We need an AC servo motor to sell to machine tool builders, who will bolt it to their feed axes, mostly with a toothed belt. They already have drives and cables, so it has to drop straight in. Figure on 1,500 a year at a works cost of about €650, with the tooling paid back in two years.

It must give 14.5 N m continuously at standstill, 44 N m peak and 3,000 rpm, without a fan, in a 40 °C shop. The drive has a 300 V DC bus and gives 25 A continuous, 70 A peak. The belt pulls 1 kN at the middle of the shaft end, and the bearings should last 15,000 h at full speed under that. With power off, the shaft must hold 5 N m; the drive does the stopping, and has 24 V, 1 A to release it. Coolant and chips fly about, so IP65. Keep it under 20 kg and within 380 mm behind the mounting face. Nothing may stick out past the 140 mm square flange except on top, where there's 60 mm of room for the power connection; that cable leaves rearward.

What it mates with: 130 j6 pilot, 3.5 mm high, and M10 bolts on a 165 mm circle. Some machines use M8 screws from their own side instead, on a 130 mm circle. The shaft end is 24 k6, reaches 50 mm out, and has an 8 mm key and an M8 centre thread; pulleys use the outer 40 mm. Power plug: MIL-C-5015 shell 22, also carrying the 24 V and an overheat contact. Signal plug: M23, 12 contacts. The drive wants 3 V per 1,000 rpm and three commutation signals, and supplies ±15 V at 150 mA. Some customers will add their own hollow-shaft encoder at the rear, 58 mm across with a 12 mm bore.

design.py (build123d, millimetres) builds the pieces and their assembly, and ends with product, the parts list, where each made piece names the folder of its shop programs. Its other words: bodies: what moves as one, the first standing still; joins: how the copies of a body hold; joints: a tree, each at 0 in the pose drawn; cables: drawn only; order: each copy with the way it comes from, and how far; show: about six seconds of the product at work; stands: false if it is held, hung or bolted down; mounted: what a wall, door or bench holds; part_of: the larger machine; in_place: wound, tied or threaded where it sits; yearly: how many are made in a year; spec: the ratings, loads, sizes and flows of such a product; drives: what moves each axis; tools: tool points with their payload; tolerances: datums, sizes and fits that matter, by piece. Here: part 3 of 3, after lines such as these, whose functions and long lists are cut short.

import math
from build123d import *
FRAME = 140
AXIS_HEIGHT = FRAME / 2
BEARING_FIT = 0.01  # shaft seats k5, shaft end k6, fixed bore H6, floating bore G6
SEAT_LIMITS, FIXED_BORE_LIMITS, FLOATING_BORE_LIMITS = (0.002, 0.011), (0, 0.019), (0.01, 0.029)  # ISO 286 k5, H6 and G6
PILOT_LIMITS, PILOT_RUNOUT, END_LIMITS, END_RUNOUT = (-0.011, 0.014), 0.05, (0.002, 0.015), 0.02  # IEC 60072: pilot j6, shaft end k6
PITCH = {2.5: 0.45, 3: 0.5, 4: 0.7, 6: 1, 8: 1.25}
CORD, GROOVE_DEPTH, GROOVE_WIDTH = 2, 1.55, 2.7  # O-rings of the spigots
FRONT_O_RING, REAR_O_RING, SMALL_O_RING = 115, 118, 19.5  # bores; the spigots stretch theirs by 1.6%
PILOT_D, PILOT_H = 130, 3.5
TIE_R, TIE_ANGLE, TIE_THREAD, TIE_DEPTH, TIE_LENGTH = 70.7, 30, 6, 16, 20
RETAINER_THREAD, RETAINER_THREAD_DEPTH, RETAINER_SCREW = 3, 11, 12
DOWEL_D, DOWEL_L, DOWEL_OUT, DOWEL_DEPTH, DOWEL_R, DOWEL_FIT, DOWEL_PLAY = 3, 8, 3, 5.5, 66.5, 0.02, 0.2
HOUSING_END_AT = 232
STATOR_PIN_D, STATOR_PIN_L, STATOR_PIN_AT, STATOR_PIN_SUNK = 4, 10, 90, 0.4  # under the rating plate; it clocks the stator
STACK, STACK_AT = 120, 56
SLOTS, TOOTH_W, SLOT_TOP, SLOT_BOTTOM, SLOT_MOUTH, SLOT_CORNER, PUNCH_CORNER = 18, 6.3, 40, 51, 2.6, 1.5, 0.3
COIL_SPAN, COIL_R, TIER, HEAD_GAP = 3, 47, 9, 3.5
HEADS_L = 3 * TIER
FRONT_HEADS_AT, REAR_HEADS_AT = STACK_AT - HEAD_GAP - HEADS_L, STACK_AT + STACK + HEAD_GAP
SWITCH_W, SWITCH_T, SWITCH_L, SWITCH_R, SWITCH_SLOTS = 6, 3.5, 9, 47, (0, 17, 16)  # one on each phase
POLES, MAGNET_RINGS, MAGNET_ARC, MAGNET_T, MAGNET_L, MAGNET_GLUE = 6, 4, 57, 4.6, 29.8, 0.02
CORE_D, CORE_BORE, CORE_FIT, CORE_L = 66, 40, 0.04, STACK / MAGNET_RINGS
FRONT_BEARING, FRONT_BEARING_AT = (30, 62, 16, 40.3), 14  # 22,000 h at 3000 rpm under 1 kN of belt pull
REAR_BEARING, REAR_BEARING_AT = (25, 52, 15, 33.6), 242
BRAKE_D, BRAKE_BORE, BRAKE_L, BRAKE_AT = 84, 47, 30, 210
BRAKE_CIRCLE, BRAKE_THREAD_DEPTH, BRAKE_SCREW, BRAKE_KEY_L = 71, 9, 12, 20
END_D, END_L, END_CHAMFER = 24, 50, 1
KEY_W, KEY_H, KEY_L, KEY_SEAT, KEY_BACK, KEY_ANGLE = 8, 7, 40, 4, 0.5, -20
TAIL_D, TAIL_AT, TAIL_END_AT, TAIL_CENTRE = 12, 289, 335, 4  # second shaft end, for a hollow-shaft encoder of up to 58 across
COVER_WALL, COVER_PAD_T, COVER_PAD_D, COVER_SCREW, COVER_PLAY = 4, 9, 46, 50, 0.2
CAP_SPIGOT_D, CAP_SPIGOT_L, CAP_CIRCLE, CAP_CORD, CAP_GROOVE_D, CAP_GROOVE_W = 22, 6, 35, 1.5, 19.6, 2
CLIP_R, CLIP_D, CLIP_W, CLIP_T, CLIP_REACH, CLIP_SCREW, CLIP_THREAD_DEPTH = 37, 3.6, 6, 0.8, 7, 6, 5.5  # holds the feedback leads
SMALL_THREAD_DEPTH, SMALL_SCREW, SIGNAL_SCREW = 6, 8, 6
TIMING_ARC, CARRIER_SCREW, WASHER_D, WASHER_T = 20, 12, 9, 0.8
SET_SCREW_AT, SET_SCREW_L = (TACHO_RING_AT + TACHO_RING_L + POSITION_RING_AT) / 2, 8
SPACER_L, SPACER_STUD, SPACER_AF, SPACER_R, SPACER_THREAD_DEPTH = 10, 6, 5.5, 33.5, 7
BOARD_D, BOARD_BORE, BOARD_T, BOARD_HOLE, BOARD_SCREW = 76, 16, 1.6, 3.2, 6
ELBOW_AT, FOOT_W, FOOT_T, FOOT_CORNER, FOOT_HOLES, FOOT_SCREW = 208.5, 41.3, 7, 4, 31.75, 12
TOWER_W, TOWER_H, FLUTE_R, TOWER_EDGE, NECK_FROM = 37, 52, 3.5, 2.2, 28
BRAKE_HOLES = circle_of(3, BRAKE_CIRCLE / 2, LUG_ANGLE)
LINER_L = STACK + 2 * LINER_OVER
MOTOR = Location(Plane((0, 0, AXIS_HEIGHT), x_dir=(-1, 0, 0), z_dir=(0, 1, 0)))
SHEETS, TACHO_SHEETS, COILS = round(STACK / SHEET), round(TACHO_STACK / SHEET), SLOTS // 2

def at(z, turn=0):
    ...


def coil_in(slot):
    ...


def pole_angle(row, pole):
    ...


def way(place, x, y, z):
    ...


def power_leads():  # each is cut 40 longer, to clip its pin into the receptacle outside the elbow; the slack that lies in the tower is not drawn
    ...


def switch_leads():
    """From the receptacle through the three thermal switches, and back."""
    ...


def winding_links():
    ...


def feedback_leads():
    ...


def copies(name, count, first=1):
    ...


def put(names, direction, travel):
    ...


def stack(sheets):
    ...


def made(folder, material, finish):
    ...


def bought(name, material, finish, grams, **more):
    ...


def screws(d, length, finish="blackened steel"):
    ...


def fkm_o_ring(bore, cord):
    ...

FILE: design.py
def thread(d, start, end, male=False):
    return {"male": male, "d": d, "pitch": PITCH[d], "from": start, "to": end}


def fit(nominal, limits, z, over=BEARING_FIT, **more):
    """The limits of a round face at z, counted from its drawn size, which lies this far over the nominal one."""
    return {"at": [-(nominal + over) / 2, 0, z], "size": [round(limit - over, 3) for limit in limits], **more}


FRONT, REAR, TOP = [0, -1, 0], [0, 1, 0], [0, 0, 1]
KEY_WAY = way(at(0, KEY_ANGLE), 1, 0, 0)
PAINT = "#1f2021 paint"
BRAKE = "spring-applied holding brake 6.5 N m, 24 V 17 W, class F, 84 x 30, with a keyed 2-pin socket"
SHAFT_SEAL = "rotary shaft seal 40 x 52 x 7, type A, fkm"
FRONT_BEARING_NAME, REAR_BEARING_NAME = (f"shielded ball bearing {size}, polyurea grease for 150 C" for size in ("6206-2Z/C3, 30 x 62 x 16", "6205-2Z/C3, 25 x 52 x 15"))
POWER_RECEPTACLE = "flange receptacle, shell 22 to MIL-C-5015, 500 V 73 A, 125 C, crimp pins: four of size 8, and four of size 16 for signals"
SIGNAL_RECEPTACLE = "flange receptacle M23, 12 pins, 60 V 7 A"
STATOR_SHEETS, TACHO_STACK_SHEETS = copies("Stator lamination", SHEETS), copies("Tacho lamination", TACHO_SHEETS)
MAGNETS, CORES, HEAD_TAPES = copies("Magnet", POLES * MAGNET_RINGS), copies("Rotor core", MAGNET_RINGS), copies("Head tape", 2 * COILS)

product = {
    "name": "AC servo motor, 140 mm flange, with holding brake and tachogenerator",
    "yearly": 1500,
    "pieces": {
        "Housing": made("housing", "aluminium 6063-T6", PAINT),
        "Front flange": made("front_flange", "aluminium A356", "aluminium"),
        "Rear shield": made("rear_shield", "aluminium A356", PAINT),
        "Rear cover": made("rear_cover", "aluminium A356", PAINT),
        "Shaft cap": made("shaft_cap", "aluminium 6061-T6", PAINT),
        "Elbow": made("elbow", "aluminium A356", PAINT),
        "Rating plate": made("rating_plate", "aluminium 5052-H32", "aluminium"),
        "Bearing retainer": made("bearing_retainer", "mild steel S235", "zinc steel"),
        "Stator lamination": made("stator_lamination", "electrical steel M400-50A", "steel"),
        "Slot liner": made("slot_liner", "PET", "#efe6cf plastic"),  # polyester film faced with fleece, class F
        "Slot wedge": made("slot_wedge", "PET", "#efe6cf plastic"),
        "Shaft": made("shaft", "steel C45", "bright steel"),
        "Seal collar": made("seal_collar", "bearing steel 100Cr6", "bright steel"),
        "Balancing disc": made("balancing_disc", "brass C360", "brass"),
        "Rotor core": made("rotor_core", "sintered steel", "steel"),
        "Tacho hub": made("tacho_hub", "free-cutting steel 11SMnPb30", "blackened steel"),
        "Tacho carrier": made("tacho_carrier", "aluminium 6061-T6", "aluminium"),
        "Tacho lamination": made("tacho_lamination", "electrical steel M400-50A", "steel"),
        "Tacho insulator": made("tacho_insulator", "PBT-GF30", "#efe6cf plastic"),
        "Feedback board": made("feedback_board", "FR4", "green"),
        "Cover gasket": made("cover_gasket", "rubber FKM", "black rubber"),
        "Elbow gasket": made("elbow_gasket", "rubber FKM", "black rubber"),
        "Stator coil": bought("enamelled copper wire 1.18 mm, class H, 16 turns of two strands", "copper", "copper", 137),
        "Head tape": bought("polyimide-backed glass insulating tape 0.18 x 12, class H, half lapped", "glass fibre", "#d9a441 plastic", 1),
        "Front binding": bought("woven glass lacing tape 0.25 x 3, class H, 4 m", "glass fibre", "#efe6cf plastic", 4),
        "Rear binding": bought("woven glass lacing tape 0.25 x 3, class H, 4.1 m", "glass fibre", "#efe6cf plastic", 4),
        "Tacho winding": bought("enamelled copper wire 0.5 mm, class F, nine coils of 22 turns", "copper", "copper", 12),
        "Bandage": bought("resin-impregnated glass banding tape 0.2 x 20, class H", "glass fibre", "#d9c98f plastic", 22),
        "Magnet": bought("samarium-cobalt arc magnet Sm2Co17, grade 28, Br 1.05 T, R37.6 x R33 x 29.8, 57 deg, radial", "samarium cobalt", "dark grey", 40),  # north and south outward in turn
        "Tacho magnet ring": bought("ring magnet 36 x 28 x 10, six poles radial, bonded samarium cobalt", "bonded samarium cobalt", "dark grey", 25),
        "Position magnet ring": bought("ring magnet 36 x 28 x 3, six poles on the face, ferrite", "ferrite", "dark grey", 6),
        "Thermal switch": bought("bimetal winding thermostat, 140 C, opens when hot, 250 V 2.5 A", "steel in polyester", "white plastic", 1),  # 15 K under the limit of class F
        "Brake body": bought(BRAKE, "mild steel S235", "zinc steel", 722, threads=[thread(4, [x, y, BRAKE_L], [x, y, BRAKE_L - BRAKE_THREAD_DEPTH]) for x, y in BRAKE_HOLES]),
        "Brake disc": bought(BRAKE, "friction material on steel", "dark grey", 42),
        "Brake hub": bought("toothed brake hub, 15 teeth, bore 30 with keyway, 44.5 x 25", "steel C45", "blackened steel", 143),
        "Brake plug": bought("keyed, latching crimp plug, 2 contacts, 250 V 5 A, 125 C", "pa46", "black plastic", 1.2),
        "Front bearing outer ring": bought(FRONT_BEARING_NAME, "bearing steel 100Cr6", "bright steel", 115),
        "Front bearing inner ring": bought(FRONT_BEARING_NAME, "bearing steel 100Cr6", "bright steel", 85),
        "Rear bearing outer ring": bought(REAR_BEARING_NAME, "bearing steel 100Cr6", "bright steel", 65),
        "Rear bearing inner ring": bought(REAR_BEARING_NAME, "bearing steel 100Cr6", "bright steel", 65),
        "Wave washer": bought("wave spring washer for bearing 6205, 51.6 x 43.5 x 0.6, free height 3.5, 100 N", "spring steel", "bright steel", 2.85, flexible=True),

        "Shaft seal": bought(SHAFT_SEAL, "rubber FKM", "#3a2a22 rubber", 11),
        "Garter spring": bought(SHAFT_SEAL, "stainless spring steel 301", "bright steel", 0.7),
        "Front O-ring": fkm_o_ring(FRONT_O_RING, CORD),
        "Rear O-ring": fkm_o_ring(REAR_O_RING, CORD),
        "Cap O-ring": fkm_o_ring(SMALL_O_RING, CAP_CORD),
        "Signal O-ring": fkm_o_ring(SMALL_O_RING, CAP_CORD),
        "Sealing ring": bought("flat sealing ring DIN 7603 4 x 8 x 1, copper, for M4", "copper", "copper", 0.32),
        "Lead sleeve": bought("silicone-coated glass sleeving, wall 0.7, class H, cut 10", "silicone", "#b5462f rubber", 0.6),
        "Lead clip": bought("silicone-coated steel P-clip 3.6 mm, band 6 wide, M3", "steel in silicone", "black rubber", 0.9),
        "Core key": bought("parallel key DIN6885 A 8 x 7 x 90, steel C45", "steel C45", "bright steel", 38.8),
        "Shaft key": bought("parallel key DIN6885 A 8 x 7 x 40, steel C45", "steel C45", "bright steel", 16.8),
        "Brake key": bought("parallel key DIN6885 A 8 x 7 x 20, steel C45", "steel C45", "bright steel", 8),
        "Brake circlip": bought("shaft circlip DIN 471 30 x 1.5, groove 28.6 x 1.6", "spring steel", "blackened spring steel", 3.3),
        "Bearing circlip": bought("shaft circlip DIN 471 25 x 1.2, groove 23.9 x 1.3", "spring steel", "blackened spring steel", 1.8),
        "Power receptacle shell": bought(POWER_RECEPTACLE, "aluminium", "#8f8468 paint", 22),
        "Power receptacle insert": bought(POWER_RECEPTACLE, "phenolic", "black plastic", 8),
        "Power receptacle contacts": bought(POWER_RECEPTACLE, "brass, silver plated", "silver", 12),
        "Signal receptacle shell": bought(SIGNAL_RECEPTACLE, "brass, nickel plated", "nickel", 32),
        "Signal receptacle insert": bought(SIGNAL_RECEPTACLE, "pa66", "black plastic", 3),
        "Signal receptacle contacts": bought(SIGNAL_RECEPTACLE, "brass, gold plated", "gold", 2),
        "Signal header": bought("latching connector header, pitch 2, 8 pins, 100 V 2 A, 125 C", "pa46", "white plastic", 0.4),
        "Signal plug": bought("latching connector plug, pitch 2, 8 contacts, 100 V 2 A, 125 C", "pa46", "white plastic", 0.4),
        "Tacho header": bought("latching connector header, pitch 2, 4 pins, 100 V 2 A, 125 C", "pa46", "white plastic", 0.2),
        "Tacho plug": bought("latching connector plug, pitch 2, 4 contacts, 100 V 2 A, 125 C", "pa46", "white plastic", 0.2),
        "Earth lug": bought("crimp ring terminal M4, bent 90 deg, 4-6 mm2", "copper, tinned", "tin", 1.5),
        "Spacer": bought("threaded board spacer M3 x 10, stud 6, brass", "brass", "brass", 2.2, threads=[thread(3, [0, 0, 0], [0, 0, -SPACER_STUD], True), thread(3, [0, 0, SPACER_L], [0, 0, SPACER_L - SPACER_STUD])]),
        "Drive rivet": bought("grooved pin 2 x 5, round head, steel, ISO 8746", "mild steel", "zinc steel", 0.18),
        "Hot-surface sign": bought("self-adhesive warning sign ISO 7010 W017, hot surface, triangle 50 wide, laminated polyester, oil-resistant, 150 C", "PET", "#f5c400 plastic", 0.4),
        "Dowel": {"bought": f"ISO2338 {DOWEL_D}x{DOWEL_L}"},
        "Stator pin": {"bought": f"ISO2338 {STATOR_PIN_D}x{STATOR_PIN_L}"},
        "Set screw": {"bought": f"ISO4026 M4x{SET_SCREW_L}"},
        "Carrier washer": {"bought": "ISO7089 M4"},
        "Lock washer": bought("serrated lock washer DIN 6798 A 4.3, 8 x 0.5", "spring steel", "zinc steel", 0.13),
        # All threads but the earth screw's go in with thread locker, which also seals the retainer's through holes; it is not listed as a join
        "Flange screw": screws(TIE_THREAD, TIE_LENGTH),
        "Shield screw": screws(TIE_THREAD, TIE_LENGTH),
        "Retainer screw": screws(RETAINER_THREAD, RETAINER_SCREW),
        "Brake screw": screws(4, BRAKE_SCREW),
        "Carrier screw": screws(4, CARRIER_SCREW),
        "Cover screw": screws(4, COVER_SCREW),
        "Earth screw": screws(4, SMALL_SCREW, "zinc steel"),
        "Board screw": screws(3, BOARD_SCREW, "zinc steel"),
        "Cap screw": screws(3, SMALL_SCREW),
        "Clip screw": screws(3, CLIP_SCREW, "zinc steel"),
        "Elbow screw": bought(f"low-head socket screw DIN 7984 M3x{FOOT_SCREW}, 8.8", "steel", "blackened steel", 0.85, threads=[thread(3, [0, 0, 0], [0, 0, -FOOT_SCREW], True)]),
        "Power screw": screws(3, SMALL_SCREW),
        "Signal screw": screws(2.5, SIGNAL_SCREW),
    },
    "tolerances": {
        "Front flange": {"features": [fit(PILOT_D, PILOT_LIMITS, -PILOT_H / 2, 0, position=PILOT_RUNOUT), fit(FRONT_BEARING[1], FIXED_BORE_LIMITS, FRONT_BEARING_AT + FRONT_BEARING[2] / 2)]},
        "Rear shield": {"features": [fit(REAR_BEARING[1], FLOATING_BORE_LIMITS, REAR_BEARING_AT + REAR_BEARING[2] / 2 - HOUSING_END_AT, 2 * BEARING_FIT)]},
        "Shaft": {"features": [
            fit(END_D, END_LIMITS, -END_L / 2, position=END_RUNOUT),
            *[fit(bore, SEAT_LIMITS, z + width / 2) for (bore, _, width, _), z in ((FRONT_BEARING, FRONT_BEARING_AT), (REAR_BEARING, REAR_BEARING_AT))],
        ]},
    },
    "bodies": {
        "stator": ["Housing-1"],
        "rotor": [
            "Shaft-1", "Seal collar-1", "Shaft key-1", *copies("Balancing disc", 2), "Core key-1", *CORES, *MAGNETS, "Bandage-1", "Front bearing inner ring-1", "Rear bearing inner ring-1",
            "Brake hub-1", "Brake disc-1", "Brake key-1", "Brake circlip-1", "Bearing circlip-1", "Tacho hub-1", "Tacho magnet ring-1", "Position magnet ring-1", "Set screw-1",
        ],
    },
    "joints": [{"name": "shaft", "type": "hinge", "on": "stator", "moves": "rotor", "at": [0, FRONT_BEARING_AT + FRONT_BEARING[2] / 2, AXIS_HEIGHT], "axis": REAR}],
    "drives": [{"joint": "shaft", "by": ["Stator coil-1", "Magnet-1"], "rated": 14.5, "peak": 44, "speed": 18000, "brake": True}],  # all coils act on all magnets, and one of each is named
    "tools": [{"on": "Shaft-1", "at": [0, -END_L / 2, AXIS_HEIGHT], "payload_kg": 100}],
    "joins": [
        *[[sheet, "Housing-1", "glue"] for sheet in STATOR_SHEETS[10::20]],  # heat-conducting epoxy, cured at 130 C, holds every sheet; one in twenty is listed
        *[[a, b, "glue"] for sheets in (STATOR_SHEETS, TACHO_STACK_SHEETS) for a, b in zip(sheets, sheets[1:])],  # bonding varnish
        *[[f"Slot liner-{k + 1}", f"Stator coil-{coil_in(k) + 1}", "glue"] for k in range(SLOTS)],  # impregnating resin
        *[[f"Slot wedge-{k + 1}", f"Stator coil-{coil_in(k) + 1}", "glue"] for k in range(SLOTS)],
        *[[liner, STATOR_SHEETS[0], "glue"] for liner in copies("Slot liner", SLOTS)],
        *[[tape, f"Stator coil-{k % COILS + 1}", "glue"] for k, tape in enumerate(HEAD_TAPES)],
        *[[binding, tape, "glue"] for binding, tapes in (("Front binding-1", HEAD_TAPES[:COILS]), ("Rear binding-1", HEAD_TAPES[COILS:])) for tape in tapes],
        *[[f"Thermal switch-{k}", f"Stator coil-{coil_in(slot) + 1}", "glue"] for k, slot in enumerate(SWITCH_SLOTS, 1)],
        *[[part, "Shaft-1", "press"] for part in (*CORES, *copies("Balancing disc", 2))],  # heated and shrunk on
        *[[part, "Shaft-1", "press"] for part in ("Seal collar-1", "Front bearing inner ring-1", "Rear bearing inner ring-1", "Shaft key-1")],
        *[[name, CORES[k // POLES], "glue"] for k, name in enumerate(MAGNETS)],
        *[["Bandage-1", part, "glue"] for part in (*MAGNETS, *copies("Balancing disc", 2))],  # its resin is baked on
        ["Brake circlip-1", "Shaft-1", "snap"],
        ["Bearing circlip-1", "Shaft-1", "snap"],
        ["Shaft seal-1", "Front flange-1", "press"],
        *[[name, "Housing-1", "press"] for name in (*copies("Dowel", 2), "Stator pin-1", *copies("Drive rivet", 2))],
        ["Dowel-3", "Rear shield-1", "press"],
        ["Dowel-4", "Tacho carrier-1", "press"],
        ["Lead sleeve-1", "Housing-1", "glue"],  # silicone
        ["Hot-surface sign-1", "Housing-1", "glue"],  # its own adhesive
        ["Tacho magnet ring-1", "Tacho hub-1", "glue"],  # both rings are magnetised on the hub with a north pole at its screw, as the rotor has at its keys
        ["Position magnet ring-1", "Tacho hub-1", "glue"],
        [TACHO_STACK_SHEETS[0], "Tacho carrier-1", "glue"],
        *[["Tacho winding-1", name, "glue"] for name in copies("Tacho insulator", 2)],  # impregnating resin
        ["Tacho insulator-1", TACHO_STACK_SHEETS[0], "glue"],
        ["Tacho insulator-2", TACHO_STACK_SHEETS[-1], "glue"],
        ["Signal header-1", "Feedback board-1", "solder"],
        ["Tacho header-1", "Feedback board-1", "solder"],
        ["Signal plug-1", "Signal header-1", "snap"],
        ["Tacho plug-1", "Tacho header-1", "snap"],
        ["Brake plug-1", "Brake body-1", "snap"],
    ],
    # Rails, all from the drive in its cabinet:
    #   three phases off a 300 V bus, 22.3 A at standstill and 70 A peak -> the power receptacle's 73 A pins -> brown, black and grey leads of 4 mm2 -> three coils a phase in series, in star (yellow links)
    #   earth -> power receptacle -> green lead -> lug on bare metal of the housing; shields, cover, elbow and receptacles meet it on faces that are masked from paint
    #   24 V, 0.7 A, the drive's brake output -> power receptacle -> red and blue leads -> brake plug -> brake coil; without it the brake holds
    #   24 V, 10 mA, the drive's overheat input -> power receptacle -> white leads -> three thermal switches in series, one on each phase, any of which trips the drive
    #   15 V, 100 mA, the plus half of the drive's signal supply -> signal receptacle -> signal plug -> feedback board, which is to send back three Hall signals and the speed, 3 V for 1000 rpm between two wires; its circuit is still to be worked out
    #   tacho winding, three phases and star point -> four leads -> tacho plug -> feedback board
    # The drive offers plus and minus 15 V, and this board leaves the minus half unused
    # The stop button is the machine's: it makes the drive brake, drop the brake supply and cut the phases.
    "cables": [*power_leads(), *switch_leads(), *winding_links(), *feedback_leads()],
    "order": [
        {"put": ["Housing-1"]},
        put("Stator pin-1", TOP, 12),
        put("Dowel-1", FRONT, 10),
        put("Dowel-2", REAR, 10),
        {"group": "wound stator", "steps": [
            *stack(STATOR_SHEETS),
            put(copies("Slot liner", SLOTS), REAR, LINER_L),
            *[{"put": [name], "in_place": "wound"} for name in copies("Stator coil", COILS)],
            put(copies("Slot wedge", SLOTS), REAR, LINER_L + 3 * TIER + 5),
            *[{"put": [name], "in_place": "wound"} for name in HEAD_TAPES],
            put(copies("Thermal switch", len(SWITCH_SLOTS)), REAR, HEADS_L + 5),
            {"put": ["Front binding-1", "Rear binding-1"], "in_place": "tied"},
        ]},
        put("@wound stator", REAR, HOUSING_END_AT - FRONT_HEADS_AT + 5),  # its notch finds the pin
        {"group": "rotor", "steps": [
            {"put": ["Shaft-1"]},
            put("Balancing disc-1", REAR, 290),
            put("Core key-1", KEY_WAY, 10),
            *[put(name, REAR, TAIL_END_AT + 5 - STACK_AT - row * CORE_L) for row, name in enumerate(CORES)],
            put("Balancing disc-2", REAR, 165),
            *[put(name, way(at(0, pole_angle(*divmod(k, POLES))), 1, 0, 0), 15) for k, name in enumerate(MAGNETS)],
            {"put": ["Bandage-1"], "in_place": "wound"},
            put("Brake key-1", KEY_WAY, 10),
            put("Brake hub-1", REAR, 130),
            put("Brake circlip-1", REAR, 105),
            {"group": "front shield", "steps": [
                {"put": ["Front flange-1"]},
                put(["Front bearing outer ring-1", "Front bearing inner ring-1"], REAR, 20),
                put("Bearing retainer-1", REAR, 10),
                put(copies("Retainer screw", 3), REAR, 20),
                put("Front O-ring-1", REAR, 15),
            ]},
            put("@front shield", FRONT, 90),
            put("Seal collar-1", FRONT, 70),
            put(["Shaft seal-1", "Garter spring-1"], FRONT, 70),
        ]},
        put("@rotor", FRONT, 325),
        put(copies("Flange screw", 4), FRONT, 35),
        {"group": "rear end", "steps": [
            {"put": ["Rear shield-1"]},
            put("Dowel-3", FRONT, 10),
            put("Wave washer-1", FRONT, 40),
            put(["Rear bearing outer ring-1", "Rear bearing inner ring-1"], FRONT, 35),
            put(["Brake body-1", "Brake disc-1"], FRONT, 20),
            put(copies("Brake screw", 3), REAR, 50),
            put("Rear O-ring-1", FRONT, 10),
        ]},
        put("@rear end", REAR, 130),  # the shaft is turned until the hub finds the disc; then a tube presses the bearing home by its inner ring
        put(copies("Shield screw", 4), REAR, 60),
        put("Bearing circlip-1", REAR, 85),
        {"group": "tacho rotor", "steps": [{"put": ["Tacho hub-1"]}, put("Tacho magnet ring-1", FRONT, 25), put("Position magnet ring-1", REAR, 10)]},
        put("@tacho rotor", REAR, 80),
        put("Set screw-1", KEY_WAY, 15),
        {"group": "tacho stator", "steps": [
            {"put": ["Tacho carrier-1"]},
            put("Dowel-4", way(MOTOR, 1, 0, 0), 10),
            {"group": "tacho stack", "steps": [*stack(TACHO_STACK_SHEETS), put("Tacho insulator-1", FRONT, 5), put("Tacho insulator-2", REAR, 5), {"put": ["Tacho winding-1"], "in_place": "wound"}]},
            put("@tacho stack", REAR, 20),
            put(copies("Spacer", 3), REAR, 10),
        ]},
        put("@tacho stator", REAR, 80),
        put(copies("Carrier washer", 3), REAR, 30),
        put(copies("Carrier screw", 3), REAR, 40),
        {"group": "board", "steps": [{"put": ["Feedback board-1"]}, put(["Signal header-1", "Tacho header-1"], REAR, 10)]},
        put("@board", REAR, 55),
        put(copies("Board screw", 3), REAR, 15),
        put(["Signal plug-1", "Tacho plug-1"], REAR, 15),
        put("Cover gasket-1", REAR, 70),
        {"group": "cover", "steps": [
            {"put": ["Rear cover-1"]},
            put("Signal O-ring-1", REAR, 5),
            put(["Signal receptacle shell-1", "Signal receptacle insert-1", "Signal receptacle contacts-1"], REAR, 15),
            put(copies("Signal screw", 4), REAR, 30),
            put("Lead clip-1", FRONT, 35),
            put("Clip screw-1", FRONT, 40),
        ]},
        put("@cover", REAR, 70),
        put(copies("Sealing ring", 3), REAR, 5),
        put(copies("Cover screw", 3), REAR, 55),
        {"group": "cap", "steps": [{"put": ["Shaft cap-1"]}, put("Cap O-ring-1", FRONT, 8)]},
        put("@cap", REAR, 30),
        put(copies("Cap screw", 3), REAR, 35),
        put("Lead sleeve-1", TOP, 15),
        put("Brake plug-1", TOP, 25),
        put("Earth lug-1", TOP, 10),
        put("Lock washer-1", TOP, 15),
        put("Earth screw-1", TOP, 20),
        put("Elbow gasket-1", TOP, 15),
        put("Elbow-1", TOP, 15),
        *[{"put": [f"Elbow screw-{k}"], "path": [[0, 0, FOOT_SCREW + 0.5], [side * 15, 0, 0]]} for k, side in ((1, 1), (2, -1))],  # in from the side, under the neck, and tightened with a ball-end key
        put(copies("Elbow screw", 4, 3), TOP, TOWER_H),
        put("Elbow gasket-2", REAR, 5),
        put(["Power receptacle shell-1", "Power receptacle insert-1", "Power receptacle contacts-1"], REAR, 15),
        put(copies("Power screw", 4), REAR, 30),
        put("Rating plate-1", TOP, 5),
        put(copies("Drive rivet", 2), TOP, 10),
        put("Hot-surface sign-1", TOP, 5),
        put("Shaft key-1", KEY_WAY, 10),
    ],
    "show": [
        {"move": {"shaft": 90}, "seconds": 0.7},
        {"move": {"shaft": 180}, "seconds": 0.7},
        {"move": {"shaft": -90}, "seconds": 1.2},
        {"move": {"shaft": 1080}, "seconds": 2.2, "steady": True},
        {"move": {"shaft": 720}, "seconds": 1.2},
    ],
    "stands": False,
    "mounted": ["Front flange-1"],
    "part_of": "machine tool feed axis",
    "spec": {
        "size": [FRAME, None, None],
        "grams": 17500,
        "volts": 300,
        "ip": 65,
        "mates": [["Front flange-1", "PCD 165"], ["Front flange-1", "PCD 130"]],
        "loads": [{"on": "Shaft-1", "newtons": 1000, "way": [0, 0, -1], "at": [0, -END_L / 2, AXIS_HEIGHT]}, {"joint": "shaft", "newton_metres": 44}],
    },
}
